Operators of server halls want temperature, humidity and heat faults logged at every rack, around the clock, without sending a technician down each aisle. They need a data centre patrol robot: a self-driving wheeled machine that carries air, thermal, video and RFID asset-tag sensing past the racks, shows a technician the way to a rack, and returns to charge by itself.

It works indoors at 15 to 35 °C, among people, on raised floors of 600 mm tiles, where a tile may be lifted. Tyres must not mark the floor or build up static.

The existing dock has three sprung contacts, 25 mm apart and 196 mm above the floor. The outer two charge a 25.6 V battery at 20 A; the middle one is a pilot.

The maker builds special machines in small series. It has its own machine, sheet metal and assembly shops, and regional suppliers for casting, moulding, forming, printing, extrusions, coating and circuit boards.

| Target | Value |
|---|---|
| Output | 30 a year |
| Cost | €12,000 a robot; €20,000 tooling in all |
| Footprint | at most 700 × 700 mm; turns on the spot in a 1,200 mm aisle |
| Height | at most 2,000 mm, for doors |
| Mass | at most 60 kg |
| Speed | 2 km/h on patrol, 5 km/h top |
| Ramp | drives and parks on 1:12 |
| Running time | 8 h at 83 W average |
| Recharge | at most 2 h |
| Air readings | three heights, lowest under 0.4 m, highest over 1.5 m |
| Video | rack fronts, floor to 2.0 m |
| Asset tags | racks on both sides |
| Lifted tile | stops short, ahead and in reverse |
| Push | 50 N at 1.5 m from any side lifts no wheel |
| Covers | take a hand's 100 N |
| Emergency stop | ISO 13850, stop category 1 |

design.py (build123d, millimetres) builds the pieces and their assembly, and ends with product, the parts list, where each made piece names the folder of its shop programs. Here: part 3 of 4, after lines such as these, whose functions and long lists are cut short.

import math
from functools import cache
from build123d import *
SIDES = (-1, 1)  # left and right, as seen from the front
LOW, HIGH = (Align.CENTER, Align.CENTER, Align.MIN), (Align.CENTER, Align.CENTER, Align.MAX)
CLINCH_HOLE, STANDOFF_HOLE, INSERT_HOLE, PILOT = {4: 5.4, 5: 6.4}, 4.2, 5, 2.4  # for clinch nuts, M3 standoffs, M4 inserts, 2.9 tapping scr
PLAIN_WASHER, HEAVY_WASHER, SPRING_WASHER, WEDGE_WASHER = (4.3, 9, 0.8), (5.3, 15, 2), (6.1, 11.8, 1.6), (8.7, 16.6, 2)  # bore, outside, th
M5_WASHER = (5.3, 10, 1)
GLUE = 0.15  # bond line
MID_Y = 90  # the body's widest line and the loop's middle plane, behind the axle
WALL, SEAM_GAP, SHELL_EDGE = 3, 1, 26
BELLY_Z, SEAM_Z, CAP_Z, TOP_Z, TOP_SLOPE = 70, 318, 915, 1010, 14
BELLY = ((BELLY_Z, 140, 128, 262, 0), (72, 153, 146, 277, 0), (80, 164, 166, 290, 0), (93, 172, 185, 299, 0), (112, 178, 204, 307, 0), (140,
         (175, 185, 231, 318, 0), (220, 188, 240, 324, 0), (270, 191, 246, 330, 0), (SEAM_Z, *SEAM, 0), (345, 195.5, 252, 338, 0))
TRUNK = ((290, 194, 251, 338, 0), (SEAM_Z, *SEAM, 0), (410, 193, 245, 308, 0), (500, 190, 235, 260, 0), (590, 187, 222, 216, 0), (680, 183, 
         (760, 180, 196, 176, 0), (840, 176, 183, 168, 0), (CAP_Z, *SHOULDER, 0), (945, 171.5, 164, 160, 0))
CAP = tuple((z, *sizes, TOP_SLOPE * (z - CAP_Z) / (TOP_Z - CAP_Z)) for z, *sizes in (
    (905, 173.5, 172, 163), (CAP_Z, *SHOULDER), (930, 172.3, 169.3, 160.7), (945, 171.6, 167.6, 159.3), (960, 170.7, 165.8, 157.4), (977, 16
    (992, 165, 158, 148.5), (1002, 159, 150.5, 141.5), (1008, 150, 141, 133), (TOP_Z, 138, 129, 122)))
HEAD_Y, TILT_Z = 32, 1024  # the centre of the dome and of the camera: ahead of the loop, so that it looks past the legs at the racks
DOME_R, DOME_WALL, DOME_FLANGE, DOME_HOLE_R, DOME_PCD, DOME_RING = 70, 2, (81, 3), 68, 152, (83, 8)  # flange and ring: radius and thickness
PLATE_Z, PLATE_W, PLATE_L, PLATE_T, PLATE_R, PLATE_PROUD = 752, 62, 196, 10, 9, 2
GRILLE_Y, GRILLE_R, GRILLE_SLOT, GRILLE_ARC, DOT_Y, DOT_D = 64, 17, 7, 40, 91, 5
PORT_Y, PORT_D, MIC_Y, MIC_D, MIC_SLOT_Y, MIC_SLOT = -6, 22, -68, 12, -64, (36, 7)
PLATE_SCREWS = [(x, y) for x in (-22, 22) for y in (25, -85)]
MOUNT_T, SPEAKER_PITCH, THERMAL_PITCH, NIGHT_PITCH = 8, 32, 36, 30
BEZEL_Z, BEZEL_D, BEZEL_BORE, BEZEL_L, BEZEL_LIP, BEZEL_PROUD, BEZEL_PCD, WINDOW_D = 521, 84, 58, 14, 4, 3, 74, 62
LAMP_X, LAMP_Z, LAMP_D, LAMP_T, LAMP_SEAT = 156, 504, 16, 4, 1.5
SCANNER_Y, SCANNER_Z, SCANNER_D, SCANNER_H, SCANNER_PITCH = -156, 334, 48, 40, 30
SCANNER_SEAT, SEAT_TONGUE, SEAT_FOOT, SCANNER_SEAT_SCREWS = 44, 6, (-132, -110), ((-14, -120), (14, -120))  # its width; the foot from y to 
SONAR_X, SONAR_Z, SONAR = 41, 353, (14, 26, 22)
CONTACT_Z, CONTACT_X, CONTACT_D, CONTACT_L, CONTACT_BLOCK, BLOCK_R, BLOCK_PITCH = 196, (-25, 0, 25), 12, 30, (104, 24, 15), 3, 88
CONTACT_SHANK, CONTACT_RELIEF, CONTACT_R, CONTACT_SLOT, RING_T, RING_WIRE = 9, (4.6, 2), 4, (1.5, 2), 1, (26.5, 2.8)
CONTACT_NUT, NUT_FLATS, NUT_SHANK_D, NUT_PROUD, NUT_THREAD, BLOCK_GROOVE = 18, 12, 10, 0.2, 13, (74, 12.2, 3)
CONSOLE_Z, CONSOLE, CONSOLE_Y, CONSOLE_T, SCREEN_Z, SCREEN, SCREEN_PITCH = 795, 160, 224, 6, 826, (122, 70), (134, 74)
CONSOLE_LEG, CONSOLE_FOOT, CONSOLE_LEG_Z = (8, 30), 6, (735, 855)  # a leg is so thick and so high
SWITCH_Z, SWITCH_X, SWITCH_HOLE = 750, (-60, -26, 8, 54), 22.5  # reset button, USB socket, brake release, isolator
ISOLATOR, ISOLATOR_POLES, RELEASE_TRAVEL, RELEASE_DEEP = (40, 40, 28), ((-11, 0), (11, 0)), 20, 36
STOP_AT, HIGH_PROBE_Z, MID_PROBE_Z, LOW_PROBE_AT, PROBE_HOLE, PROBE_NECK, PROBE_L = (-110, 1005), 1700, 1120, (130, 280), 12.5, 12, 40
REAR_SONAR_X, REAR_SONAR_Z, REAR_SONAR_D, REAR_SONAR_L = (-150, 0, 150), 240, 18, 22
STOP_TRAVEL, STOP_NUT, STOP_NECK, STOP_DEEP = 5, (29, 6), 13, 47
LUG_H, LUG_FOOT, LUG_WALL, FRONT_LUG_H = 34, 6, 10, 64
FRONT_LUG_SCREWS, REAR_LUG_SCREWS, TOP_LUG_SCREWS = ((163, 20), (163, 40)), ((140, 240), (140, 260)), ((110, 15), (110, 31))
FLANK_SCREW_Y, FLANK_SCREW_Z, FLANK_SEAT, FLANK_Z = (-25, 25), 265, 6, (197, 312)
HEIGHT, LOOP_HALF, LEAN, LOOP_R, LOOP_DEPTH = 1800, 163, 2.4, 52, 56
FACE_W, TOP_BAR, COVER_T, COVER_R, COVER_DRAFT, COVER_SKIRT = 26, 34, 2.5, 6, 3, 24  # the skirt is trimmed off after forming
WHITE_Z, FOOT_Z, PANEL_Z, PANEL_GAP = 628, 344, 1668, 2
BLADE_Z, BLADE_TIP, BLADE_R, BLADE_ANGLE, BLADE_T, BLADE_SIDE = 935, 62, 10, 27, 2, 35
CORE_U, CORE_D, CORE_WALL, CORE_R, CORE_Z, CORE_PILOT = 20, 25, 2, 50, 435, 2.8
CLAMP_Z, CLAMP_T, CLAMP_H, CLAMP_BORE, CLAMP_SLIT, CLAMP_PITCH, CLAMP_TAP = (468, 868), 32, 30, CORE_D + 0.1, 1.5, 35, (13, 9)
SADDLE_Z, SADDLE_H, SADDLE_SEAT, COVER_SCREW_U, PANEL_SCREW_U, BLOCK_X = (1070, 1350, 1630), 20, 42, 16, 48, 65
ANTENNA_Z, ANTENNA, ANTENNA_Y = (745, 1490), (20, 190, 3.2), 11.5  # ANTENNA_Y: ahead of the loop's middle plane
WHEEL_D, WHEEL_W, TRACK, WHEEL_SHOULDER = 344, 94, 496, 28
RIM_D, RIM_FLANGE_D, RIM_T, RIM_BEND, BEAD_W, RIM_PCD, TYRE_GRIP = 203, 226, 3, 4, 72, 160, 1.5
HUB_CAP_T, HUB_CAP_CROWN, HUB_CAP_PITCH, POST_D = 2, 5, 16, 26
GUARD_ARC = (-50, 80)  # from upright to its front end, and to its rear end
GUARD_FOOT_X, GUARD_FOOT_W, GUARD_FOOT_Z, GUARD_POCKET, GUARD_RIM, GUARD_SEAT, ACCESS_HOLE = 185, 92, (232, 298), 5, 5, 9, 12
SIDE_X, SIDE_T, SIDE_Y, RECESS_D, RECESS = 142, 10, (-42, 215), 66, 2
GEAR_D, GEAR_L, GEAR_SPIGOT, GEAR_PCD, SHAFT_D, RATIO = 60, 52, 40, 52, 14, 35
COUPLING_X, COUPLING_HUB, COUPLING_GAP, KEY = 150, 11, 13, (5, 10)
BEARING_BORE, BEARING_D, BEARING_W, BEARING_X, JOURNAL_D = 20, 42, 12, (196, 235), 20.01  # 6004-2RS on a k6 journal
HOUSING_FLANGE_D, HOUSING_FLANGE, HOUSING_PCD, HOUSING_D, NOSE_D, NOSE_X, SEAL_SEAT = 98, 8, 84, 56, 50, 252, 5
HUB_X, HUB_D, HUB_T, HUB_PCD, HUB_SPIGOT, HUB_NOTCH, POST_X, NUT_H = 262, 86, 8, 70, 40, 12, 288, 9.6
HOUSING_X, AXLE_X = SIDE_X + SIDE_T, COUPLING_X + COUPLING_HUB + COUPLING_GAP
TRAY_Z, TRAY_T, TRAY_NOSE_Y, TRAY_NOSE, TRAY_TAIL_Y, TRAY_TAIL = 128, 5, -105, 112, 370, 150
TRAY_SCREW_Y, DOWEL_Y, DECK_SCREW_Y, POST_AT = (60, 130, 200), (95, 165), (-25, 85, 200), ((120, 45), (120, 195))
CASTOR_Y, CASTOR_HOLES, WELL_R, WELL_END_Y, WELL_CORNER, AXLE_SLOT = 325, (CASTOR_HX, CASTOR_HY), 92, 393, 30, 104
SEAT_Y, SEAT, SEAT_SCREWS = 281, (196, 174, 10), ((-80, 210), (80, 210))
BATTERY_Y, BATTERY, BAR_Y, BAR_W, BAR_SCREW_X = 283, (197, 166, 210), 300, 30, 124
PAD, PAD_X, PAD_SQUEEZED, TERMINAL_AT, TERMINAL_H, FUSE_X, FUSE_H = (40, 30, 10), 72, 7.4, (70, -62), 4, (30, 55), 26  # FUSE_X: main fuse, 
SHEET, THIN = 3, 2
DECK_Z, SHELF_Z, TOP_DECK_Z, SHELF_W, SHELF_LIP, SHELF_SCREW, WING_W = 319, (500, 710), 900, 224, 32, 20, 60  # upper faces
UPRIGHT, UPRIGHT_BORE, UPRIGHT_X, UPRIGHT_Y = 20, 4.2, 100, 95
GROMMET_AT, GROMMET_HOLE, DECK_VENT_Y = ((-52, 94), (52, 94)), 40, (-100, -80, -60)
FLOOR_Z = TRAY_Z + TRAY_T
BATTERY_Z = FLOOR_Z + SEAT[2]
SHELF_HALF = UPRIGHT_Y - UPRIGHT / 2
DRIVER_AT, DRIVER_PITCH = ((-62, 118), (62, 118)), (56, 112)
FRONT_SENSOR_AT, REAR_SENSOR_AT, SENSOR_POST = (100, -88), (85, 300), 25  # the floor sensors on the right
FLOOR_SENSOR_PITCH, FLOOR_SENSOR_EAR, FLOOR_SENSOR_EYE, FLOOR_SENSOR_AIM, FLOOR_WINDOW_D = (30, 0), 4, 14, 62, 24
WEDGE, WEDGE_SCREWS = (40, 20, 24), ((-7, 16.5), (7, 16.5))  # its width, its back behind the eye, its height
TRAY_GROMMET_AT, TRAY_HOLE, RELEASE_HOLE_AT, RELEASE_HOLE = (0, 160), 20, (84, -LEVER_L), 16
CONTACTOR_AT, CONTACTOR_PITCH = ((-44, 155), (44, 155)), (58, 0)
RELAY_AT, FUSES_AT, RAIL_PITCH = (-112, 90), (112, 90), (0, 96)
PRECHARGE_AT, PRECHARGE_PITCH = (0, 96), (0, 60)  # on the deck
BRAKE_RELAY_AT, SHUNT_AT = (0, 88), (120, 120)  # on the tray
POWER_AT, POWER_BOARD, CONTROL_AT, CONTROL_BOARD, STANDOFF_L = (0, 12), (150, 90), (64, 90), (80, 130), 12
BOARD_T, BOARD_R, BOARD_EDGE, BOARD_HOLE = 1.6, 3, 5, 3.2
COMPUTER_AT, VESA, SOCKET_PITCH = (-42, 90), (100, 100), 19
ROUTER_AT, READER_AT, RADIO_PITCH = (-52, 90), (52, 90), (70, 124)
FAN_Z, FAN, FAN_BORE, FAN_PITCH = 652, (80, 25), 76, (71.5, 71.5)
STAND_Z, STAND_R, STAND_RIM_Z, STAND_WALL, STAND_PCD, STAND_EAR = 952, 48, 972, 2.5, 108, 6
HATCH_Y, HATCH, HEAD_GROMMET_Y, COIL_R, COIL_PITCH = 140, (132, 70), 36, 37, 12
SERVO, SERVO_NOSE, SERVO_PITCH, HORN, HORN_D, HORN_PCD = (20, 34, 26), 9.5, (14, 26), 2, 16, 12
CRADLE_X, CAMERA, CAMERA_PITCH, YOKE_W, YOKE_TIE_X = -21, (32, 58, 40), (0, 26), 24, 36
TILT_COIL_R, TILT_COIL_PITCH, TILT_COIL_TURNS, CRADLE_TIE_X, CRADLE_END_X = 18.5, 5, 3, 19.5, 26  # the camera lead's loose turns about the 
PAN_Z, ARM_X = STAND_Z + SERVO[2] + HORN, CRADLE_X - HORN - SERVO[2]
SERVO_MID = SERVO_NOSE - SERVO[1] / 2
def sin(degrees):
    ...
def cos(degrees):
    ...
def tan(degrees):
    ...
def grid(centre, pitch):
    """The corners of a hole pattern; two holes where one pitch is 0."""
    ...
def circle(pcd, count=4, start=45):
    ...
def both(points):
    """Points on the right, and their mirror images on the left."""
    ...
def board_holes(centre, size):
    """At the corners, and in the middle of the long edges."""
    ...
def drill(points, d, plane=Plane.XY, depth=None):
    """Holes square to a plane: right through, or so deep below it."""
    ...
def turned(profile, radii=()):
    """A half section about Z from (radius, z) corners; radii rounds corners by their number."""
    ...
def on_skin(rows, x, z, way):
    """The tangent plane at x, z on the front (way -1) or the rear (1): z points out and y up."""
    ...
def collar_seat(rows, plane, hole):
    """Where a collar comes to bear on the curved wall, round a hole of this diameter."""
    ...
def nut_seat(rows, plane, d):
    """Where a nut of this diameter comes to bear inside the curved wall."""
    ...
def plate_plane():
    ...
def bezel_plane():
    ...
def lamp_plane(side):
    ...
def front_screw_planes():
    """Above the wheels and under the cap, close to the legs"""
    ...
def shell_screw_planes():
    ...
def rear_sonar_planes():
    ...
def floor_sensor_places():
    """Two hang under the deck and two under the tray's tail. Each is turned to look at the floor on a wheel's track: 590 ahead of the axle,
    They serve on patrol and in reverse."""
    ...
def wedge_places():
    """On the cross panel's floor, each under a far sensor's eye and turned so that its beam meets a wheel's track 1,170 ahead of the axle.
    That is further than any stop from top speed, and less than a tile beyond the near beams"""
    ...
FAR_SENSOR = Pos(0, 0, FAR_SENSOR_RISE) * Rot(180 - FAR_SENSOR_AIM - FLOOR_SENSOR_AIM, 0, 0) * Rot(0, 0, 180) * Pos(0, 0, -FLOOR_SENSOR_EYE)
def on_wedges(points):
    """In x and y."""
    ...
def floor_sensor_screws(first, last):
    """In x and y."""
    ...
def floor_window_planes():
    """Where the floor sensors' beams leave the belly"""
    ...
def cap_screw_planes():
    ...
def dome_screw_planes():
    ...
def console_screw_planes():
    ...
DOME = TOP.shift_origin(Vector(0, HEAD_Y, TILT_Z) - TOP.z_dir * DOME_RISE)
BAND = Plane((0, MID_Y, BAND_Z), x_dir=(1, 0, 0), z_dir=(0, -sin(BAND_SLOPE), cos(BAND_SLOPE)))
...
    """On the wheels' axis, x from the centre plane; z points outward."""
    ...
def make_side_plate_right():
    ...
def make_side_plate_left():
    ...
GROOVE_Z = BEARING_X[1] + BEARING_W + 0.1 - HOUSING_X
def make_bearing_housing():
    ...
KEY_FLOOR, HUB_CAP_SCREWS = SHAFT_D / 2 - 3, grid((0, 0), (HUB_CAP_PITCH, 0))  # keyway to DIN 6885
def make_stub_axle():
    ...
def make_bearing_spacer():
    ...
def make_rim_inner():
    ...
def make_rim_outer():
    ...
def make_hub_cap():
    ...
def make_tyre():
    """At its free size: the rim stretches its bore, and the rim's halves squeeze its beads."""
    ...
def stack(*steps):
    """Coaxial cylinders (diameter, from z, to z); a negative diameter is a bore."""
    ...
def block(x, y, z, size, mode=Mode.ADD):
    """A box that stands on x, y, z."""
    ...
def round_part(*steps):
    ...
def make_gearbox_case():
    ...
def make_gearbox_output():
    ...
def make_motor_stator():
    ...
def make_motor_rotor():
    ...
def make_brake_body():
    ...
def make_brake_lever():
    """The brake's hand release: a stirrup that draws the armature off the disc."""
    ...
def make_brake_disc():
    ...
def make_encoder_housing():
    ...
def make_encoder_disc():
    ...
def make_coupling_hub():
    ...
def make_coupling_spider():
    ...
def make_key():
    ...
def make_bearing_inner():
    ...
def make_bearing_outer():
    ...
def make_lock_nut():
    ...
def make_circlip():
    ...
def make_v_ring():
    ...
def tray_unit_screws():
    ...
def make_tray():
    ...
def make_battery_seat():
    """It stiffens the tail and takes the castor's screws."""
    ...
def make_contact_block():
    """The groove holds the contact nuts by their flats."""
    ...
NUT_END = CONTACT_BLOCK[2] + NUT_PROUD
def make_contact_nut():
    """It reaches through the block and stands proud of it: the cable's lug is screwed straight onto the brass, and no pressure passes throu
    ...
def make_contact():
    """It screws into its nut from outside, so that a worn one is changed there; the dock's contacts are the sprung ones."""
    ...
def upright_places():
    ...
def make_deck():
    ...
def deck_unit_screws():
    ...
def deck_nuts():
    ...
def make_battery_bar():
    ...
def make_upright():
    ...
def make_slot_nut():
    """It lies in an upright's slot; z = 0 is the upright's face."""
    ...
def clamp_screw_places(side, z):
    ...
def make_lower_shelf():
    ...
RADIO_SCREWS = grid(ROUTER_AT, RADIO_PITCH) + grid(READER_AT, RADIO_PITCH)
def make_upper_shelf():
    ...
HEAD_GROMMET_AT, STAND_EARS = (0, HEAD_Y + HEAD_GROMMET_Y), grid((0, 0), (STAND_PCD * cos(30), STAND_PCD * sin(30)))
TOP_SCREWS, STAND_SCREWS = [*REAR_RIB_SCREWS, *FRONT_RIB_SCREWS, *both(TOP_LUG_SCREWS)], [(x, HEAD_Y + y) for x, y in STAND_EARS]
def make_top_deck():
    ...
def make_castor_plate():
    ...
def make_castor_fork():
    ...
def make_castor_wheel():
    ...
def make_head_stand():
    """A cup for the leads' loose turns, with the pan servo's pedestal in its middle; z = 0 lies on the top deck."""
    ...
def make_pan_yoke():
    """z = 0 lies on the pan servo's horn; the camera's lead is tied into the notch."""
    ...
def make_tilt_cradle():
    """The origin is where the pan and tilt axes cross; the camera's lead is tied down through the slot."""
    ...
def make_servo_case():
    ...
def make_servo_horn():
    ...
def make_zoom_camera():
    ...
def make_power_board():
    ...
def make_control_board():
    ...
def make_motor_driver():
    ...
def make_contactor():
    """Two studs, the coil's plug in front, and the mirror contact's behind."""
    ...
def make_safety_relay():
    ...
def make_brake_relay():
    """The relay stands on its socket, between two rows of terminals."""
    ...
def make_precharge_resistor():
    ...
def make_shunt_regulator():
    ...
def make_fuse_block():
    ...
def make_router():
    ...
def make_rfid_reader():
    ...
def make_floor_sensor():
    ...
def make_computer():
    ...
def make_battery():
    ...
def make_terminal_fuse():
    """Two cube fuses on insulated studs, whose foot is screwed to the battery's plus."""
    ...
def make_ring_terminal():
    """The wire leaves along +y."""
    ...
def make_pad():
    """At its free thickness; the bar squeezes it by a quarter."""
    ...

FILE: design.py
def make_fan():
    with BuildPart() as fan:
        with BuildSketch(Plane.XY, Plane.XY.offset(FAN[1] - 4)):
            RectangleRounded(FAN[0], FAN[0], 4)
        extrude(amount=4)
        stack((FAN[0] - 0.5, 0, FAN[1]), (-FAN_BORE, 0, FAN[1]), (35, 1, FAN[1]))
        with Locations(*grid((0, 0), FAN_PITCH)):
            Cylinder(3.75, FAN[1], align=LOW)
        with Locations((0, 0, FAN[1] - 1.5)), PolarLocations(27.5, 4):
            Box(22, 4, 3)
        with Locations((0, 0, 11)), PolarLocations(26, 7):
            Box(20, 22, 1.2, rotation=(40, 0, 0))
        drill(grid((0, 0), FAN_PITCH), 4.3)
    return fan.part


def make_scanner():
    with BuildPart() as scanner:
        stack((SCANNER_D, 0, 14), (SCANNER_D - 2, 14, SCANNER_H - 6), (SCANNER_D, SCANNER_H - 6, SCANNER_H))
        fillet(scanner.edges().group_by(Axis.Z)[-1], 3)
        drill(grid((0, 0), (SCANNER_PITCH, 0)), 3, Plane.XY.offset(6), 6)
    return scanner.part


def make_sonar():
    with BuildPart() as sonar:
        Box(*SONAR, align=HIGH)
        stack((-11, -0.6, 0))
    return sonar.part


def flanged(size, pitch, *steps):
    """A camera or loudspeaker whose flange bears on z = 0."""
    with BuildPart() as unit:
        block(0, 0, -THIN, (*size, THIN))
        stack(*steps)
        drill(grid((0, 0), pitch), 3.2)
    return unit.part


def make_speaker():
    return flanged((40, 40), (SPEAKER_PITCH, SPEAKER_PITCH), (36, -8, 0), (26, -18, -8), (-33, -3, 0))


def make_thermal_camera():
    return flanged((44, 26), (THERMAL_PITCH, 0), (26, -24, 0), (20, 0, 14), (-14, 13, 14))


def make_night_camera():
    return flanged((38, 38), (NIGHT_PITCH, NIGHT_PITCH), (32, -14, 0), (28, 0, 12), (14, 12, 15))


def make_microphone():
    return round_part((9.7, 0, 4.5))


def make_lamp():
    return round_part((LAMP_D + 6, 0, 2.5), (LAMP_D, -20, 0), (-LAMP_D + 2, 1.5, 2.5))


def make_screen():
    with BuildPart() as screen:
        block(0, 0, 0, (SCREEN_PITCH[0] + 10, SCREEN_PITCH[1] + 10, 3))
        block(0, 0, -16, (*SCREEN, 16))
        block(0, 0, 2.4, (SCREEN[0] - 10, SCREEN[1] - 6, 1), Mode.SUBTRACT)
        drill(grid((0, 0), SCREEN_PITCH), 3.2)
    return screen.part


def panel_device(depth, *steps):
    """A device for a 22 mm panel hole; its collar bears on z = 0."""
    return round_part((22, -14, 0), (20, -depth, -14), *steps)


def make_stop_body():
    return round_part((22, -STOP_NECK, 0), (29.5, 0, 11), (-18.3, 5, 11))


def make_stop_head():
    with BuildPart() as head:
        stack((40, 20, 39))
        fillet(head.edges().group_by(Axis.Z)[-1], 9)
        stack((18, 10.2, 21))
    return head.part


def make_stop_nut():
    """As it sits behind a panel of 2."""
    with BuildPart() as nut, Locations((0, 0, -THIN)):
        Cylinder(STOP_NUT[0] / 2, STOP_NUT[1], align=HIGH)
        Cylinder(11, STOP_NUT[1], align=HIGH, mode=Mode.SUBTRACT)
        with PolarLocations(STOP_NUT[0] / 2, 12):
            Cylinder(STOP_NUT[0] / 20, STOP_NUT[1], align=HIGH, mode=Mode.SUBTRACT)
    return nut.part


def make_stop_contacts():
    with BuildPart() as contacts:
        block(0, 0, -STOP_NECK - 6, (29.5, 29.5, 6))
        for side in SIDES:
            block(5 * side, 0, -STOP_DEEP, (9.7, 38, STOP_DEEP - STOP_NECK - 6))
    return contacts.part


def make_isolator():
    """It comes from behind the panel, whose face is z = 0; a rib stands between its two poles, and cheeks keep the lugs from turning."""
    back = -CONSOLE_T - ISOLATOR[2]
    with BuildPart() as isolator:
        block(0, 0, back, ISOLATOR)
        block(0, 0, back - 10, (2, ISOLATOR[1], 10))
        stack((22, -CONSOLE_T, 10), (-10, 0, 10), (-15, 1, 4.2))
        block(0, 5, 1, (3.2, 5, 9), Mode.SUBTRACT)  # the key's bit passes here, when it is turned to off
        with Locations(*ISOLATOR_POLES):
            stack((12, back - TERMINAL_H, back), (-6, back - TERMINAL_H, back - TERMINAL_H + 12))
            for side in SIDES:
                block(side * 4, -10, back - TERMINAL_H - 2, (3, 5, TERMINAL_H + 2))
    return isolator.part


def make_isolator_key():
    with BuildPart() as key:
        stack((10, 0, 12), (18, 10, 14))
        block(5, 0, 1.2, (4, 2.8, 2.8))
        block(0, 0, 14, (8, 34, 12))
    return key.part


def make_release_body():
    return panel_device(RELEASE_DEEP, (28, 0, 4), (-8.2, 2 - RELEASE_DEEP, 4), (-2, -RELEASE_DEEP, 0))


def make_release_knob():
    with BuildPart() as knob:
        stack((28, 14, 24))
        fillet(knob.edges(), 3)
        stack((14, 4, 14), (8, 4 - RELEASE_DEEP, 4))
    return knob.part


def make_rear_sonar():
    return round_part((REAR_SONAR_D + 5, 0, 2.5), (REAR_SONAR_D, -REAR_SONAR_L, 0), (3 - REAR_SONAR_D, 2, 2.5))


def make_reset_button():
    return panel_device(34, (28, 0, 4), (19, 4, 7))


def make_usb_socket():
    with BuildPart() as socket:
        add(panel_device(26, (28, 0, 3)))
        block(0, 0, -7, (12.5, 5.2, 10), Mode.SUBTRACT)
    return socket.part


def make_probe():
    """Its sensor lies in the slotted tip of a stalk, out in the room's air."""
    with BuildPart() as probe:
        stack((12, -PROBE_NECK, 0), (16, 0, 4), (10, 4, PROBE_L))
        with Locations((0, 0, PROBE_L - 12)), PolarLocations(4.5, 6):
            Box(3, 1.5, 10, align=LOW, mode=Mode.SUBTRACT)
    return probe.part


def make_antenna():
    with BuildPart() as antenna:
        Box(*ANTENNA, align=LOW)
    return antenna.part


def grommet(hole, bore, panel):
    return round_part((hole, -panel, 0), (hole + 4, 0, 2), (hole + 2.6, -panel - 2, -panel), (-bore, -panel - 2, 2))


# ---------------------------------------------------------------- fasteners

def hexagon(flats, z0, z1, mode=Mode.ADD):
    with BuildSketch(Plane.XY.offset(z0), mode=Mode.PRIVATE) as section:
        RegularPolygon(flats / 2, 6, major_radius=False)
    extrude(section.sketch, amount=z1 - z0, mode=mode)


@cache
def cap_screw(d, length):
    head, key = {2: (3.8, 1.5), 2.5: (4.5, 2), 3: (5.5, 2.5), 4: (7, 3), 5: (8.5, 4), 6: (10, 5), 8: (13, 6)}[d]
    with BuildPart() as screw:
        revolve(turned(((0, -length), (0.39 * d, -length), (d / 2, 0.11 * d - length), (d / 2, 0), (head / 2, 0), (head / 2, 0.9 * d), (head / 2 - 0.08 * d, d), (0, d))), Axis.Z)
        hexagon(key, 0.45 * d, d, Mode.SUBTRACT)
    return screw.part


@cache
def button_screw(d, length):
    head, key = {3: (5.7, 2), 4: (7.6, 2.5), 5: (9.5, 3), 6: (10.5, 4)}[d]
    with BuildPart() as screw:
        revolve(turned(((0, -length), (0.39 * d, -length), (d / 2, 0.11 * d - length), (d / 2, 0), (head / 2, 0), (head / 2, 0.08 * d), (0.42 * head, 0.28 * d), (0.62 * key, 0.55 * d), (0, 0.55 * d))), Axis.Z)
        hexagon(key, 0.2 * d, d, Mode.SUBTRACT)
    return screw.part


@cache
def tapping_screw(d, length):
    with BuildPart() as screw:
        revolve(turned(((0, -length), (0.1 * d, -length), (d / 2, 0.8 * d - length), (d / 2, 0), (0.95 * d, 0), (0.95 * d, 0.48 * d), (0.62 * d, 0.83 * d), (0, 0.83 * d))), Axis.Z)
        for size in ((d, 0.22 * d, d), (0.22 * d, d, d)):
            block(0, 0, 0.38 * d, size, Mode.SUBTRACT)
    return screw.part


def make_set_screw():
    with BuildPart() as screw:
        stack((4, -6, 0))
        hexagon(2, -2, 0, Mode.SUBTRACT)
    return screw.part


def hex_nut(d, flats, height, collar=0):
    with BuildPart() as nut:
        hexagon(flats, 0, height)
        stack((flats - 0.8, 0, height + collar), (-d, 0, height + collar))
    return nut.part


def washer(bore, d, t):
    return round_part((d, 0, t), (-bore, 0, t))


def make_post():
    """A male and female standoff that hangs under the tray."""
    length = TRAY_Z - BELLY_Z - WALL
    with BuildPart() as post:
        hexagon(10, -length, 0)
        stack((5, 0, 6), (-5, -length, 12 - length))
    return post.part


def make_sensor_post():
    with BuildPart() as post:
        hexagon(5.5, 0, SENSOR_POST)
        stack((-3, 0, 8), (-3, SENSOR_POST - 8, SENSOR_POST))
    return post.part


def clinch_nut(d):
    return round_part(({4: 7.9, 5: 8.7}[d], 0, 2), (CLINCH_HOLE[d], -0.9, 0), (-d, -0.9, 2))


def make_standoff():
    return round_part((STANDOFF_HOLE, 0, STANDOFF_L), (-3, 0, STANDOFF_L))


def make_insert():
    return round_part((INSERT_HOLE, -6, 0), (-4, -6, 0))


def make_dowel():
    with BuildPart() as dowel:
        stack((4, 0, 12))
        chamfer(dowel.edges().filter_by(GeomType.CIRCLE), 0.4)
    return dowel.part


# ---------------------------------------------------------------- assembly

FLIP = Rot(180, 0, 0)
UP, DOWN, FRONT, REAR = (0, 0, 1), (0, 0, -1), (0, -1, 0), (0, 1, 0)


def upright_at(points, z):
    return [Pos(x, y, z) for x, y in points]


def hanging_at(points, z):
    return [Pos(x, y, z) * FLIP for x, y in points]


def facing(way, points, y):
    """Places at x, z whose own z points to the front (-1) or the rear (1)."""
    return [Plane((x, y, z), x_dir=(-way, 0, 0), z_dir=(0, way, 0)).location for x, z in points]


def on_axis(x, points=((0, 0),), turn=Rot(0, 0, 0)):
    """Places on the left drive, then on the right one."""
    return [axis(side, x) * Pos(*point) * turn for side in SIDES for point in points]


def behind(plane, points, depth):
    return [plane.location * Pos(x, y, -depth) * FLIP for x, y in points]


def at(places, piece):
    return [place * piece for place in places]


def to_x(x):
    return x, None, None


def to_y(y):
    return None, y, None


def to_z(z):
    return None, None, z


def over(point):
    return point[0], point[1], None


def lead(d, colour, *corners, body="chassis", radius=None):
    """A cable in straight runs, whose bends have four diameters' radius unless one is given; None keeps the coordinate of the corner before."""
    points = [Vector(*corners[0])]
    for corner in corners[1:]:
        points.append(Vector(*[old if new is None else new for old, new in zip(points[-1], corner)]))
    ways = [(b - a).normalized() for a, b in zip(points, points[1:])]
    through = [(points[0], ways[0])]
    for point, before, after in zip(points[1:], ways, ways[1:]):
        back = (radius or 4 * d) * tan(before.get_angle(after) / 2)
        through += [(point - before * back, before), (point + after * back, after)]
    through.append((points[-1], ways[-1]))
    return {"d": d, "finish": f"{colour} rubber", "through": [[body, [round(v, 2) for v in point], [round(v, 3) for v in way]] for point, way in through]}


def service_loop(start, end, z):
    """Loose turns in the head stand's cup, from one angle to another; they wind up and open out as the head turns, but are drawn standing still"""
    steps = (end - start) // 45
    angles = [start + (end - start) * k / steps for k in range(steps + 1)]
    return {"through": [["chassis", [round(v, 2) for v in (COIL_R * cos(a), HEAD_Y + COIL_R * sin(a), z + COIL_PITCH * (a - start) / 360)],
                         [round(v, 3) for v in (-sin(a), cos(a), COIL_PITCH / (2 * math.pi * COIL_R))]] for a in angles]}


def tilt_loop(start, end, body):
    """The loose turns of the camera's high-flex lead about the tilt axis, from one angle to another. They only bend: from end to end of the tilt their radius changes by 2."""
    return {"through": [[body, [round(v, 2) for v in (COIL_R - TILT_COIL_PITCH * a / 360, HEAD_Y + TILT_COIL_R * cos(a), TILT_Z + TILT_COIL_R * sin(a))],
                         [round(v, 3) for v in (-TILT_COIL_PITCH / (2 * math.pi * TILT_COIL_R), -sin(a), cos(a))]] for a in range(start, end + 1, 45)]}


def linked(*leads):
    """One cable of several runs; between them it hangs free, and follows the joint."""
    return {**leads[0], "through": [point for run in leads for point in run["through"]]}


if __name__ == "__main__":
    plate, bezel, stop = plate_plane(), bezel_plane(), collar_seat(CAP, on_skin(CAP, *STOP_AT, 1), SWITCH_HOLE)
    low_probe_plane, sensors, wedges = on_skin(BELLY, *LOW_PROBE_AT, 1), floor_sensor_places(), wedge_places()
    far_sensors = [wedge * FAR_SENSOR for wedge in wedges]
    cover_planes = shell_screw_planes() + cap_screw_planes() + console_screw_planes() + front_screw_planes()
    loop_back, block_y, board_z = MID_Y + LOOP_DEPTH / 2, TRAY_NOSE_Y + TRAY_T, STANDOFF_L - SHEET
    boards = ((POWER_AT, POWER_BOARD, DECK_Z), (CONTROL_AT, CONTROL_BOARD, SHELF_Z[0]))
    switches = facing(1, [(x, SWITCH_Z) for x in SWITCH_X], CONSOLE_Y + CONSOLE_T)
    contacts = [(x, CONTACT_Z) for x in CONTACT_X]
    contact_rings = facing(1, contacts, block_y + NUT_END)
    isolator_rings = [switches[3] * Pos(x, y, -CONSOLE_T - ISOLATOR[2] - TERMINAL_H) * FLIP for x, y in ISOLATOR_POLES]

    minus, plus = upright_at([(x, BATTERY_Y + y) for x, y in both([TERMINAL_AT])], BATTERY_Z + BATTERY[2] + TERMINAL_H)
    rings = [*contact_rings, minus * Rot(0, 0, -90), *isolator_rings]
    castor, head = Pos(0, CASTOR_Y, TRAY_Z), Pos(0, HEAD_Y, TILT_Z)
    servos = [Pos(0, HEAD_Y, STAND_Z), Plane((ARM_X, HEAD_Y, TILT_Z), x_dir=(0, 1, 0), z_dir=(1, 0, 0)).location]
    hubs = on_axis(COUPLING_X) + on_axis(AXLE_X + COUPLING_HUB, turn=Rot(0, 180, 0))
    clamps = [leg(side, z) * Pos(CORE_U, 0) * Rot(90 + 90 * side, 0, 0) for z in CLAMP_Z for side in SIDES]
    lip_holes = [both([(UPRIGHT_X, z - SHELF_SCREW)]) for z in SHELF_Z]
    antennas, under_cap = antenna_places(), Pos(0, 0, -WALL - GLUE)
    white_screws = both([on_leg(CLAMP_Z[0], CLAMP_TAP[0], k * CLAMP_TAP[1]) for k in SIDES])

    def on_flanks(x, points):
        """Places at y, z on the left, then on the right; their own z points outward."""
        return [Pos(side * x, y, z) * Rot(0, 90 * side, 0) for side in SIDES for y, z in points]

    # Each kind of screw: its standard, diameter, length and places on the work
    # Screws in metal that have neither a locking washer nor a locking nut get medium thread-locker, which is not drawn
    SCREWS = {
        "Seat screw": ("ISO4762", 5, 12, hanging_at(SEAT_SCREWS, TRAY_Z)),
        "Floor sensor screw": ("ISO4762", 3, 8, [sensor * p for sensor in sensors for p in upright_at(grid((0, 0), FLOOR_SENSOR_PITCH), FLOOR_SENSOR_EAR)]
                               + upright_at(floor_sensor_screws(1, 2), DECK_Z)),
        "Block screw": ("ISO4762", 4, 20, facing(1, grid((0, CONTACT_Z), (BLOCK_PITCH, 0)), block_y + CONTACT_BLOCK[2])),
        "Contact screw": ("ISO4762", 6, 12, [ring * Pos(0, 0, RING_T) for ring in contact_rings]),
        "Driver screw": ("ISO4762", 4, 8, upright_at(tray_unit_screws(), FLOOR_Z + 3)),
        "Gearbox screw": ("ISO4762", 5, 16, on_axis(HOUSING_X - RECESS, circle(GEAR_PCD))),
        "Tray screw": ("ISO4762", 5, 16, hanging_at(both([(SIDE_X + SIDE_T / 2, y) for y in TRAY_SCREW_Y]), TRAY_Z)),
        "Belly screw": ("ISO7380", 5, 12, hanging_at(both(POST_AT), BELLY_Z)),
        "Castor screw": ("ISO4762", 8, 16, hanging_at(grid((0, CASTOR_Y), CASTOR_HOLES), TRAY_Z - 3)),
        "Housing screw": ("ISO4762", 6, 16, on_axis(HOUSING_X + HOUSING_FLANGE, circle(HOUSING_PCD))),
        "Flank screw": ("ISO4762", 4, 16, on_flanks(HOUSING_X + FLANK_SEAT, [(y, FLANK_SCREW_Z) for y in FLANK_SCREW_Y])),
        "Guard screw": ("ISO4762", 4, 16, on_flanks(GUARD_FOOT_X + GUARD_SEAT, GUARD_SCREWS)),
        "Upright screw": ("ISO4762", 5, 16, hanging_at(upright_places(), DECK_Z - SHEET) + upright_at(upright_places(), TOP_DECK_Z)),
        "Deck screw": ("ISO4762", 5, 12, upright_at(both([(SIDE_X + SIDE_T / 2, y) for y in DECK_SCREW_Y]), DECK_Z)),
        "Unit screw": ("ISO4762", 4, 8, upright_at(deck_unit_screws(), DECK_Z + 3) + upright_at(RADIO_SCREWS, SHELF_Z[1] + 3)),
        "Board screw": ("ISO4762", 3, 8, [p for c, size, z in boards for p in upright_at(board_holes(c, size), z + board_z + BOARD_T)]),
        "Bar screw": ("ISO4762", 4, 8, upright_at(both([(BAR_SCREW_X, BAR_Y)]), DECK_Z + SHEET)),
        "Terminal screw": ("ISO4762", 6, 12, [pole * Pos(0, 0, RING_T) for pole in (minus, plus, *isolator_rings)]),
        "Computer screw": ("ISO4762", 4, 8, hanging_at(grid(COMPUTER_AT, VESA), SHELF_Z[0] - SHEET)),
        "Fan screw": ("ISO4762", 4, 35, facing(1, grid((0, FAN_Z), FAN_PITCH), FAN_FACE_Y + SHEET)),
        "Shelf screw": ("ISO7380", 5, 30, [p for holes in lip_holes for way in SIDES for p in facing(way, holes, MID_Y + way * (SHELF_HALF + UPRIGHT))]),
        "Stand screw": ("ISO4762", 4, 12, upright_at(STAND_SCREWS, TOP_DECK_Z + STAND_EAR)),
        "Servo screw": ("ISO4762", 2.5, 6, [servo * p for servo in servos for p in hanging_at(grid((0, SERVO_MID), SERVO_PITCH), -THIN)]),
        "Horn screw": ("ISO4762", 2, 6, [servo * p for servo in servos for p in upright_at(circle(HORN_PCD), SERVO[2] + HORN + THIN)]),
        "Camera screw": ("ISO4762", 2.5, 6, hanging_at(grid((0, HEAD_Y), CAMERA_PITCH), TILT_Z - CAMERA[2] / 2 - THIN)),
        "Lug screw": ("ISO4762", 4, 12, upright_at(both(REAR_LUG_SCREWS + FRONT_LUG_SCREWS), DECK_Z + LUG_FOOT) + upright_at(TOP_SCREWS, TOP_DECK_Z + LUG_FOOT)),
        "Plate screw": ("ISO4762", 3, 12, behind(plate, PLATE_SCREWS, PLATE_T + MOUNT_T) + behind(bezel, circle(BEZEL_PCD, 3, 90), BEZEL_L + MOUNT_T)),
        "Sensor screw": ("TAPPING", 2.9, 9.5, behind(plate, grid((0, GRILLE_Y), (SPEAKER_PITCH, SPEAKER_PITCH)) + grid((0, PORT_Y), (THERMAL_PITCH, 0)), PLATE_T + MOUNT_T + THIN)
                         + behind(bezel, grid((0, 0), (NIGHT_PITCH, NIGHT_PITCH)), BEZEL_L + MOUNT_T + THIN)),
        "Scanner screw": ("ISO4762", 3, 8, hanging_at(grid((0, SCANNER_Y), (SCANNER_PITCH, 0)), SCANNER_Z - SEAT_TONGUE + SHEET)),
        "Scanner seat screw": ("ISO4762", 4, 25, upright_at(SCANNER_SEAT_SCREWS, SCANNER_Z)),
        "Console screw": ("ISO4762", 5, 12, facing(1, CONSOLE_FEET, FRAME_BACK + CONSOLE_FOOT)),
        "Dome screw": ("ISO7380", 4, 12, [p.offset(DOME_FLANGE[1]).location for p in dome_screw_planes()]),
        "Screen screw": ("TAPPING", 2.9, 9.5, facing(1, grid((0, SCREEN_Z), SCREEN_PITCH), CONSOLE_Y + CONSOLE_T + 3)),
        "Shell screw": ("ISO7380", 4, 10, [p.location for p in cover_planes]),
        "Core screw": ("TAPPING", 3.5, 16, core_screw_places()),
        "Clamp screw": ("ISO4762", 5, 30, [p for z in CLAMP_Z for side in SIDES for p in clamp_screw_places(side, z)]),
        "Cover screw": ("ISO7380", 3, 8, facing(1, white_screws + cover_screws()[0], loop_back) + front_cover_screws()[0]),
        "Saddle screw": ("TAPPING", 2.9, 9.5, facing(1, both([(BLOCK_X, HEIGHT - PANEL_SCREW_U)]) + cover_screws()[1], loop_back) + front_cover_screws()[1] + spigot_screws(1)),
        "Wedge screw": ("TAPPING", 2.9, 9.5, [sensor * p for sensor in far_sensors for p in upright_at(grid((0, 0), FLOOR_SENSOR_PITCH), FLOOR_SENSOR_EAR)]
                        + hanging_at(on_wedges(WEDGE_SCREWS), PANEL_Z)),
        "Rim screw": ("ISO7380", 6, 16, on_axis(HUB_X + 2 * RIM_T, circle(RIM_PCD))),
        "Wheel screw": ("ISO4762", 8, 16, on_axis(HUB_X + 2 * RIM_T, circle(HUB_PCD, start=0))),
        "Hub cap screw": ("ISO7380", 4, 10, on_axis(POST_X + HUB_CAP_T, HUB_CAP_SCREWS)),
    }
    WASHERS = {"Lug screw": PLAIN_WASHER, "Flank screw": PLAIN_WASHER, "Guard screw": PLAIN_WASHER, "Stand screw": PLAIN_WASHER, "Console screw": M5_WASHER, "Shelf screw": HEAVY_WASHER, "Belly screw": HEAVY_WASHER,
               "Contact screw": SPRING_WASHER, "Terminal screw": SPRING_WASHER, "Wheel screw": WEDGE_WASHER}

    def screws(name):
        standard, d, length, places = SCREWS[name]
        lift = Pos(0, 0, WASHERS[name][2] if name in WASHERS else 0)
        return at([place * lift for place in places], {"ISO4762": cap_screw, "ISO7380": button_screw, "TAPPING": tapping_screw}[standard](d, length))

    def washers(name):
        return at(SCREWS[name][3], washer(*WASHERS[name]))

    shelf_nuts = [p for holes in lip_holes for way in SIDES for p in facing(-way, holes, MID_Y + way * (SHELF_HALF - SHEET))]
    clinch_nuts = (hanging_at(deck_nuts(), DECK_Z - SHEET) + hanging_at(RADIO_SCREWS, SHELF_Z[1] - SHEET) + facing(-1, grid((0, FAN_Z), FAN_PITCH), MID_Y + SHELF_HALF - SHEET)
                   + hanging_at(TOP_SCREWS + STAND_SCREWS, TOP_DECK_Z - SHEET))
    inserts = [p.offset(-WALL - 0.4).location for p in cover_planes] + [p.location * under_cap for p in dome_screw_planes()] + on_flanks(GUARD_FOOT_X, GUARD_SCREWS)
    panel_nuts = [p * Pos(0, 0, -CONSOLE_T) * FLIP for p in switches[:3]] + switches[3:]
    loop_probes = [on_leg(MID_PROBE_Z, COVER_SCREW_U), (0, HIGH_PROBE_Z)]
    probes = [collar_seat(BELLY, low_probe_plane, PROBE_HOLE).location] + facing(1, loop_probes, loop_back)
    probe_nuts = [nut_seat(BELLY, low_probe_plane, 17.3)] + [p * Rot(0, 0, 90) for p in facing(-1, loop_probes, loop_back - COVER_T)]
    rear_sonars = [collar_seat(BELLY, p, REAR_SONAR_D + 0.5).location for p in rear_sonar_planes()]
    sonar_nuts = [nut_seat(BELLY, p, 27.7) for p in rear_sonar_planes()]
    floor_windows = [p.offset((THIN - WALL) / 2).location for p in floor_window_planes()[:2]]
    lamps = [lamp_plane(side).offset(LAMP_SEAT).location for side in SIDES]
    lamp_nuts = [nut_seat(TRUNK, lamp_plane(side), 25.4) for side in SIDES]

    assembly = Compound(children=[
        make_tray(),  # Tray-1
        Pos(0, SEAT_Y, FLOOR_Z) * make_battery_seat(),  # Battery seat-1
        make_side_plate_left(),  # Left side plate-1
        make_side_plate_right(),  # Right side plate-1
        *at(upright_at(both([(SIDE_X + SIDE_T / 2, y) for y in DOWEL_Y]), TRAY_Z), make_dowel()),  # Dowel
        *at(upright_at(both(POST_AT), TRAY_Z), make_post()),  # Belly post
        *at(sensors + far_sensors, make_floor_sensor()),  # Floor sensor
        *at(wedges, make_sensor_wedge()),  # Sensor wedge
        *at(upright_at(floor_sensor_screws(1, 2), DECK_Z - SHEET - SENSOR_POST), make_sensor_post()),  # Sensor post
        *at(upright_at(DRIVER_AT, FLOOR_Z), make_motor_driver()),  # Motor driver
        Pos(*BRAKE_RELAY_AT, FLOOR_Z) * make_brake_relay(),  # Brake relay-1
        Pos(*SHUNT_AT, FLOOR_Z) * make_shunt_regulator(),  # Shunt regulator-1
        *at(facing(1, [(0, CONTACT_Z)], block_y), make_contact_block()),  # Contact block
        *at(facing(1, contacts, block_y), make_contact_nut()),  # Contact nut
        *at(facing(-1, contacts, block_y - CONTACT_NUT), make_contact()),  # Charging contact
        *at(rings, make_ring_terminal()),  # Ring terminal
        Pos(*TRAY_GROMMET_AT, FLOOR_Z) * grommet(TRAY_HOLE, 12, TRAY_T),  # Tray grommet-1
        castor * make_castor_plate(),  # Castor plate-1
        castor * Rot(0, 0, -90) * make_castor_fork(),  # Castor fork-1
        castor * Rot(0, 0, -90) * make_castor_wheel(),  # Castor wheel-1
        *at(on_axis(SIDE_X), make_gearbox_case()),  # Gearbox case
        *at(on_axis(SIDE_X), make_gearbox_output()),  # Gearbox output
        *at(on_axis(SIDE_X), make_motor_stator()),  # Motor stator
        *at(on_axis(SIDE_X), make_motor_rotor()),  # Motor rotor
        *at(on_axis(SIDE_X), make_brake_body()),  # Brake body
        *at(on_axis(SIDE_X), make_brake_disc()),  # Brake disc
        *at(on_axis(SIDE_X), make_brake_lever()),  # Brake lever
        *at(on_axis(SIDE_X), make_encoder_housing()),  # Encoder housing
        *at(on_axis(SIDE_X), make_encoder_disc()),  # Encoder disc
        *at(hubs, make_coupling_hub()),  # Coupling hub
        *at([hub * Pos(0, 0, COUPLING_HUB / 2) for hub in hubs], make_key()),  # Key
        *at([hub * Pos(0, -SHAFT_D / 2 - 6, COUPLING_HUB / 2) * Rot(90, 0, 0) for hub in hubs], make_set_screw()),  # Set screw
        *at(on_axis(COUPLING_X + COUPLING_HUB), make_coupling_spider()),  # Coupling spider
        *at(on_axis(HOUSING_X), make_bearing_housing()),  # Bearing housing
        *at(on_axis(BEARING_X[0]) + on_axis(BEARING_X[1]), make_bearing_outer()),  # Bearing outer ring
        *at(on_axis(BEARING_X[0]) + on_axis(BEARING_X[1]), make_bearing_inner()),  # Bearing inner ring
        *at(on_axis(BEARING_X[0] + BEARING_W), make_bearing_spacer()),  # Bearing spacer
        *at(on_axis(HOUSING_X + GROOVE_Z), make_circlip()),  # Circlip
        *at(on_axis(NOSE_X - SEAL_SEAT), make_v_ring()),  # Hub seal
        *at(on_axis(AXLE_X), make_stub_axle()),  # Stub axle
        *at(on_axis(BEARING_X[0] - NUT_H), make_lock_nut()),  # Lock nut
        *at(on_axis(HUB_X, turn=FLIP), make_rim_inner()),  # Inner rim half
        *at(on_axis(HUB_X + 2 * RIM_T), make_rim_outer()),  # Outer rim half
        *at(on_axis(HUB_X, circle(RIM_PCD), FLIP), hex_nut(6, 10, 5.2, 1.8)),  # Rim nut
        *at(on_axis(TRACK / 2), make_tyre()),  # Tyre
        *at(on_axis(POST_X), make_hub_cap()),  # Hub cap
        make_deck(),  # Deck-1
        *at(upright_at(upright_places(), DECK_Z), make_upright()),  # Upright
        make_lower_shelf(),  # Lower shelf-1
        make_upper_shelf(),  # Upper shelf-1
        make_top_deck(),  # Top deck-1
        *at(facing(1, CONSOLE_FEET, FRAME_BACK), make_slot_nut()),  # Slot nut
        *at(shelf_nuts, clinch_nut(5)),  # Shelf nut
        *at(clinch_nuts, clinch_nut(4)),  # Clinch nut
        *at([p for c, size, z in boards for p in upright_at(board_holes(c, size), z - SHEET)], make_standoff()),  # Standoff
        *at(upright_at(GROMMET_AT, DECK_Z) + upright_at([HEAD_GROMMET_AT], TOP_DECK_Z), grommet(GROMMET_HOLE, 32, SHEET)),  # Grommet
        Pos(*RELEASE_HOLE_AT, DECK_Z) * grommet(RELEASE_HOLE, 8, SHEET),  # Release grommet-1
        Pos(0, BATTERY_Y, BATTERY_Z) * make_battery(),  # Battery-1
        Pos(0, BAR_Y, DECK_Z) * make_battery_bar(),  # Battery bar-1
        *at(upright_at(both([(PAD_X, BAR_Y)]), BATTERY_Z + BATTERY[2]), make_pad()),  # Battery pad
        plus * make_terminal_fuse(),  # Terminal fuse-1
        *at(upright_at(CONTACTOR_AT, DECK_Z), make_contactor()),  # Contactor
        Pos(*RELAY_AT, DECK_Z) * make_safety_relay(),  # Safety relay-1
        Pos(*FUSES_AT, DECK_Z) * make_fuse_block(),  # Fuse block-1
        Pos(*PRECHARGE_AT, DECK_Z) * make_precharge_resistor(),  # Precharge resistor-1
        Pos(*POWER_AT, DECK_Z + board_z) * make_power_board(),  # Power board-1
        Pos(*CONTROL_AT, SHELF_Z[0] + board_z) * make_control_board(),  # Control board-1
        Pos(*COMPUTER_AT, SHELF_Z[0]) * make_computer(),  # Computer-1
        Pos(*ROUTER_AT, SHELF_Z[1]) * make_router(),  # Router-1
        Pos(*READER_AT, SHELF_Z[1]) * make_rfid_reader(),  # RFID reader-1
        *at(facing(1, [(0, FAN_Z)], MID_Y + SHELF_HALF), make_fan()),  # Fan
        make_fan_duct(),  # Fan duct-1
        Pos(0, HEAD_Y, TOP_DECK_Z) * make_head_stand(),  # Head stand-1
        *at(servos, make_servo_case()),  # Servo case
        *at(servos, make_servo_horn()),  # Servo horn
        Pos(0, HEAD_Y, PAN_Z) * make_pan_yoke(),  # Pan yoke-1
        head * make_tilt_cradle(),  # Tilt cradle-1
        head * make_zoom_camera(),  # Zoom camera-1
        make_belly(),  # Belly-1
        *at(floor_windows, make_floor_window()),  # Floor window
        make_flank_cover_left(),  # Left flank cover-1
        make_flank_cover_right(),  # Right flank cover-1
        make_wheel_guard_left(),  # Left wheel guard-1
        make_wheel_guard_right(),  # Right wheel guard-1
        make_front_shell(),  # Front shell-1
        make_rear_shell(),  # Rear shell-1
        make_cap(),  # Cap-1
        DOME.location * make_dome(),  # Dome-1
        DOME.location * under_cap * make_dome_ring(),  # Dome ring-1
        BAND.location * make_band(),  # Band-1
        make_front_lug_left(),  # Left front lug-1
        make_front_lug_right(),  # Right front lug-1
        make_rear_lug_left(),  # Left rear lug-1
        make_rear_lug_right(),  # Right rear lug-1
        make_top_lug_left(),  # Left top lug-1
        make_top_lug_right(),  # Right top lug-1
        make_front_rib(),  # Front rib-1
        make_rear_rib(),  # Rear rib-1
        *at(inserts, make_insert()),  # Insert
        plate.location * make_sensor_plate(),  # Sensor plate-1
        plate.location * make_sensor_mount(),  # Sensor mount-1
        plate.location * Pos(0, GRILLE_Y, -PLATE_T - MOUNT_T) * make_speaker(),  # Loudspeaker-1
        plate.location * Pos(0, PORT_Y, -PLATE_T - MOUNT_T) * make_thermal_camera(),  # Thermal camera-1
        *at(behind(plate, [(0, MIC_Y)], PLATE_T + 0.5), make_microphone()),  # Microphone
        bezel.location * make_round_bezel(),  # Round bezel-1
        bezel.offset(-BEZEL_LIP - THIN).location * make_camera_window(),  # Camera window-1
        bezel.location * make_camera_mount(),  # Camera mount-1
        bezel.offset(-BEZEL_L - MOUNT_T).location * make_night_camera(),  # Night camera-1
        lamp_plane(-1).location * make_lamp_pod_left(),  # Left lamp pod-1
        lamp_plane(1).location * make_lamp_pod_right(),  # Right lamp pod-1
        *at(lamps, make_lamp()),  # Lamp
        *at(lamp_nuts, hex_nut(LAMP_D, 22, 4)),  # Lamp nut
        make_scanner_fascia(),  # Scanner fascia-1
        make_scanner_seat(),  # Scanner seat-1
        Pos(0, SCANNER_Y, SCANNER_Z) * make_scanner(),  # Laser scanner-1
        *at(facing(-1, both([(SONAR_X, SONAR_Z)]), SCANNER_Y), make_sonar()),  # Ultrasonic sensor
        *at(rear_sonars, make_rear_sonar()),  # Rear ultrasonic sensor
        *at(sonar_nuts, hex_nut(REAR_SONAR_D, 24, 4)),  # Ultrasonic sensor nut
        make_console(),  # Console-1
        *at(facing(1, [(0, SCREEN_Z)], CONSOLE_Y + CONSOLE_T), make_screen()),  # Screen
        switches[0] * make_reset_button(),  # Reset button-1
        switches[1] * make_usb_socket(),  # USB socket-1
        switches[2] * make_release_body(),  # Brake release body-1
        switches[2] * make_release_knob(),  # Brake release knob-1
        switches[3] * make_isolator(),  # Isolator-1
        switches[3] * make_isolator_key(),  # Isolator key-1
        stop.location * make_stop_body(),  # Stop button body-1
        stop.location * make_stop_head(),  # Stop button head-1
        nut_seat(CAP, stop, STOP_NUT[0]) * FLIP * Pos(0, 0, THIN) * make_stop_nut(),  # Stop button nut-1
        stop.location * make_stop_contacts(),  # Stop button contacts-1
        *at(panel_nuts, hex_nut(22, 26, 3)),  # Panel nut
        *at(probes, make_probe()),  # Climate probe
        *at(probe_nuts, hex_nut(12, 15, 2.5)),  # Probe nut
        make_loop_core(),  # Loop core-1
        *at(clamps, make_tube_clamp()),  # Tube clamp
        *at(saddle_places(), make_saddle()),  # Saddle
        *at(block_places(), make_panel_block()),  # Panel block
        *at([leg(side, BLADE_Z) for side in SIDES], make_blade()),  # Blade
        *at(antennas, make_antenna()),  # RFID antenna
        Pos(0, MID_Y) * make_cross_panel(),  # Cross panel-1
        Pos(0, MID_Y) * make_loop_cover_front(),  # Front loop cover-1
        Pos(0, MID_Y) * Rot(0, 0, 180) * make_loop_cover_rear(),  # Rear loop cover-1
        leg(-1, WHITE_Z) * make_leg_cover_left(),  # Left leg cover-1
        leg(1, WHITE_Z) * make_leg_cover_right(),  # Right leg cover-1
        *screws("Seat screw"),  # Seat screw
        *screws("Floor sensor screw"),  # Floor sensor screw
        *screws("Block screw"),  # Block screw
        *screws("Contact screw"),  # Contact screw
        *screws("Driver screw"),  # Driver screw
        *screws("Gearbox screw"),  # Gearbox screw
        *screws("Tray screw"),  # Tray screw
        *screws("Belly screw"),  # Belly screw
        *screws("Castor screw"),  # Castor screw
        *screws("Housing screw"),  # Housing screw
        *screws("Flank screw"),  # Flank screw
        *screws("Guard screw"),  # Guard screw
        *screws("Upright screw"),  # Upright screw
        *screws("Deck screw"),  # Deck screw
        *screws("Unit screw"),  # Unit screw
        *screws("Board screw"),  # Board screw
        *screws("Bar screw"),  # Bar screw
        *screws("Terminal screw"),  # Terminal screw
        *screws("Computer screw"),  # Computer screw
        *screws("Fan screw"),  # Fan screw
        *screws("Shelf screw"),  # Shelf screw
        *screws("Stand screw"),  # Stand screw
        *screws("Servo screw"),  # Servo screw
        *screws("Horn screw"),  # Horn screw
        *screws("Camera screw"),  # Camera screw
        *screws("Lug screw"),  # Lug screw
        *screws("Plate screw"),  # Plate screw
        *screws("Sensor screw"),  # Sensor screw
        *screws("Scanner screw"),  # Scanner screw
        *screws("Scanner seat screw"),  # Scanner seat screw
        *screws("Console screw"),  # Console screw
        *screws("Dome screw"),  # Dome screw
        *screws("Screen screw"),  # Screen screw
        *screws("Shell screw"),  # Shell screw
        *screws("Core screw"),  # Core screw
        *screws("Clamp screw"),  # Clamp screw
        *screws("Cover screw"),  # Cover screw
        *screws("Saddle screw"),  # Saddle screw
        *screws("Wedge screw"),  # Wedge screw
        *screws("Rim screw"),  # Rim screw
        *screws("Wheel screw"),  # Wheel screw
        *screws("Hub cap screw"),  # Hub cap screw
        *washers("Lug screw"),  # Lug washer
        *washers("Flank screw"),  # Flank washer
        *washers("Guard screw"),  # Guard washer
        *washers("Stand screw"),  # Stand washer
        *washers("Console screw"),  # Console washer
        *washers("Shelf screw"),  # Shelf washer
        *washers("Belly screw"),  # Belly washer
        *washers("Contact screw"),  # Contact washer
        *washers("Terminal screw"),  # Terminal washer
        *washers("Wheel screw"),  # Wheel washer
    ])

    def some(name, *numbers):
        return [f"{name}-{k}" for k in numbers]

    def run(first, last):
        return range(first, last + 1)

    def put(copies, way=None, travel=60):
        copies = [copies] if isinstance(copies, str) else copies
        return {"put": copies, "from": list(way), "travel": travel} if way else {"put": copies}

    def along(place, way=1):
        return tuple(round(way * v, 5) for v in Plane(place).z_dir)

    def fit(name, places, numbers, travel, way=1):
        """Steps for copies that each come along their own z."""
        ways = {}
        for k in numbers:
            ways.setdefault(along(places[k - 1], way), []).append(f"{name}-{k}")
        return [put(copies, direction, travel) for direction, copies in ways.items()]

    def drive(name, first=1, last=None, travel=None):
        """Steps for screws, each on its washer if it has one."""
        _, _, length, places = SCREWS[name]
        numbers, travel = run(first, last or len(places)), travel or length + 1
        return (fit(name.replace("screw", "washer"), places, numbers, travel) if name in WASHERS else []) + fit(name, places, numbers, travel)

    def group(name, steps, way, travel):
        return [{"group": name, "steps": steps}, put(f"@{name}", way, travel)]

    GEARMOTOR = ("Gearbox case", "Gearbox output", "Motor stator", "Motor rotor", "Brake body", "Brake disc", "Brake lever", "Encoder housing", "Encoder disc")
    HANDS = {1: "Left", 2: "Right"}

    WHEELS, ROTORS, LEVERS = ({k: f"{hand.lower()} {body}" for k, hand in HANDS.items()} for body in ("wheel", "rotor", "brake lever"))

    def gearmotor_steps(k):
        out, back = (SIDES[k - 1], 0, 0), (-SIDES[k - 1], 0, 0)
        return group(f"drive {k}", [
            put(f"{HANDS[k]} side plate-1"), put([f"{name}-{k}" for name in GEARMOTOR], back, 30), *drive("Gearbox screw", 4 * k - 3, 4 * k),
            put(f"Key-{k}", REAR, 6), put(f"Coupling hub-{k}", out, 20), put(f"Set screw-{k}", FRONT, 10), put(f"Coupling spider-{k}", out, 15)], UP, 100)

    def axle_steps(k):
        out, back = (SIDES[k - 1], 0, 0), (-SIDES[k - 1], 0, 0)
        bearing = [some("Bearing outer ring", n) + some("Bearing inner ring", n) for n in (k, k + 2)]
        return [{"group": f"axle {k}", "steps": [
            put(f"Bearing housing-{k}"), put(bearing[0], out, 65), put(f"Bearing spacer-{k}", out, 50), put(bearing[1], out, 20), put(f"Circlip-{k}", out, 8), put(f"Hub seal-{k}", out, 10),
            put(f"Stub axle-{k}", out, 90), put(f"Lock nut-{k}", back, 45), {"put": [f"Key-{k + 2}"], "path": [[0, 4, 0], [40 * back[0], 0, 0]]}, put(f"Coupling hub-{k + 2}", back, 40),
            {"put": [f"Set screw-{k + 2}"], "from": list(FRONT), "travel": 30}]},
            put(f"@axle {k}", out, 60), *drive("Housing screw", 4 * k - 3, 4 * k), put(f"{HANDS[k]} flank cover-1", UP, 130), *drive("Flank screw", 2 * k - 1, 2 * k),
            *fit("Insert", inserts, run(19 + 2 * k, 20 + 2 * k), 8)]

    def wheel_steps(k):
        """The guard is laid over the tyre, and both go on together."""
        out, back = (SIDES[k - 1], 0, 0), (-SIDES[k - 1], 0, 0)
        return [*group(f"wheel {k}", [put(f"Tyre-{k}"), put(f"Inner rim half-{k}", back, 70), put(f"Outer rim half-{k}", out, 40), *drive("Rim screw", 4 * k - 3, 4 * k),
                                     put(some("Rim nut", *run(4 * k - 3, 4 * k)), back, 15), put(f"{HANDS[k]} wheel guard-1", (0, sin(sum(GUARD_ARC) / 2), cos(sum(GUARD_ARC) / 2)), 150)], out, 115),
                *drive("Wheel screw", 4 * k - 3, 4 * k), *drive("Guard screw", 2 * k - 1, 2 * k, 100), put(f"Hub cap-{k}", out, 20), *drive("Hub cap screw", 2 * k - 1, 2 * k)]

    def inward(side):
        return (-side * cos(LEAN), 0, -sin(LEAN))

    def outward(side):
        return (side * cos(LEAN), 0, sin(LEAN))

    plate_in, bezel_in = along(plate.location, -1), along(bezel.location, -1)
    DECK_NUTS, RADIO_NUTS, TOP_NUTS = run(1, 22), run(23, 34), run(35, 46)
    # Front shell, rear shell, dome and belly are screwed on from outside, and come off singly; the belly drops with the robot on a stand, the contacts out and the
    # castor turned forward. The cap stays under the loop: the camera head lifts out through the dome's hole, with its leads' turns in its cup.
    order = [
        put("Tray-1"), put(some("Dowel", *run(1, 4)), UP, 15), put("Tray grommet-1", UP, 12), put("Battery seat-1", UP, 20), *drive("Seat screw"), put(some("Belly post", *run(1, 4)), DOWN, 10),
        put(some("Floor sensor", 3, 4), DOWN, 10), *drive("Floor sensor screw", 5, 8), put("Contact block-1", REAR, 20), *drive("Block screw"),
        put(some("Contact nut", 1, 2, 3), FRONT, 25), put(some("Ring terminal", 1, 2, 3), REAR, 10), *drive("Contact screw"),
        put([*some("Motor driver", 1, 2), "Brake relay-1", "Shunt regulator-1"], UP, 20), *drive("Driver screw"), *gearmotor_steps(1), *gearmotor_steps(2), *drive("Tray screw"), *axle_steps(1), *axle_steps(2),
        *group("frame", [put("Deck-1"), *fit("Clinch nut", clinch_nuts, DECK_NUTS, 5), put(some("Standoff", *run(1, 6)), DOWN, 14), put([*some("Grommet", 1, 2), "Release grommet-1"], UP, 10),
                         put(some("Upright", *run(1, 4)), UP, 10), *drive("Upright screw", 1, 4), put(some("Sensor post", *run(1, 4)), DOWN, 10), *drive("Floor sensor screw", 9, 12),
                         put(some("Floor sensor", 1, 2), DOWN, 10), *drive("Floor sensor screw", 1, 4)], UP, 60),
        *group("scanner", [put("Scanner seat-1"), put("Laser scanner-1", UP, 10), *drive("Scanner screw")], UP, 10), *drive("Scanner seat screw"),
        *drive("Deck screw"), put(["Contactor-1", "Contactor-2", "Safety relay-1", "Fuse block-1", "Precharge resistor-1"], UP, 20), *drive("Unit screw", 1, 10),
        put("Power board-1", UP, 20), *drive("Board screw", 1, 6),
        put([f"{hand} {end} lug-1" for hand in HANDS.values() for end in ("rear", "front")], UP, 20), *drive("Lug screw", 1, 8), *fit("Insert", inserts, [3, 4, 13, 14], 8),
        *group("lower shelf", [put("Lower shelf-1"), *fit("Shelf nut", shelf_nuts, run(1, 4), 5), put(some("Standoff", *run(7, 12)), DOWN, 14), put("Computer-1", UP, 10),
                               *drive("Computer screw"), put("Control board-1", UP, 10), *drive("Board screw", 7, 12)], UP, 440),
        *drive("Shelf screw", 1, 4),
        *group("upper shelf", [put("Upper shelf-1"), *fit("Shelf nut", shelf_nuts, run(5, 8), 5), *fit("Clinch nut", clinch_nuts, RADIO_NUTS, 5), put(["Router-1", "RFID reader-1"], UP, 10),
                               *drive("Unit screw", 11, 18), put("Fan-1", REAR, 10), put("Fan duct-1", REAR, 10), *drive("Fan screw")], UP, 300),
        *drive("Shelf screw", 5, 8), put(some("Slot nut", 1, 3), UP, 180), put(some("Slot nut", 2, 4), UP, 60),
        *group("console", [put("Console-1"), put("Screen-1", REAR, 70), *drive("Screen screw"), put(["Reset button-1", "USB socket-1"], REAR, 90),
                           put(["Brake release body-1", "Brake release knob-1"], REAR, 90), put("Isolator-1", FRONT, 60), *fit("Panel nut", panel_nuts, run(1, 4), 45),
                           {**put("Isolator key-1", REAR, 50), "turn": {"at": list(switches[3].position), "axis": list(REAR), "angle": 90}},
                           put(some("Ring terminal", 5, 6), FRONT, 10), *drive("Terminal screw", 3, 4), *fit("Insert", inserts, run(9, 12), 8)], REAR, 60),
        *drive("Console screw"),
        *group("top deck", [put("Top deck-1"), *fit("Clinch nut", clinch_nuts, TOP_NUTS, 5), put("Grommet-3", UP, 10)], UP, 60), *drive("Upright screw", 5, 8),
        put(["Rear rib-1", "Front rib-1", "Left top lug-1", "Right top lug-1"], UP, 10), *drive("Lug screw", 9, 16), *fit("Insert", inserts, [1, 2, *run(5, 8), 15, 16], 8),
        {"group": "dome ring", "steps": [put("Dome ring-1"), *fit("Insert", inserts, run(17, 20), 8)]},
        *group("cap", [put("Cap-1"), put("@dome ring", along(DOME.location, -1), 20), put(["Stop button body-1", "Stop button head-1"], along(stop.location), 20),
                       put("Stop button nut-1", along(stop.location, -1), 15), put("Stop button contacts-1", along(stop.location, -1), 10)], UP, 160),
        *drive("Shell screw", 5, 8),
        *[{"group": f"far sensor {k}", "steps": [put(f"Sensor wedge-{k}"), *fit("Floor sensor", sensors + far_sensors, [k + 4], 10), *drive("Wedge screw", 2 * k - 1, 2 * k)]} for k in HANDS],
        {"group": "panel", "steps": [put("Cross panel-1"), *fit("Climate probe", probes, [3], 22), *fit("Probe nut", probe_nuts, [3], 18),
                                     *[put(f"@far sensor {k}", UP, 100) for k in HANDS], *drive("Wedge screw", 5, 8)]},
        {"group": "front cover", "steps": [put("Front loop cover-1"), put(some("RFID antenna", *run(1, 4)), REAR, 30)]},
        {"group": "rear cover", "steps": [put("Rear loop cover-1"), *fit("Climate probe", probes, [2], 22), *fit("Probe nut", probe_nuts, [2], 30)]},
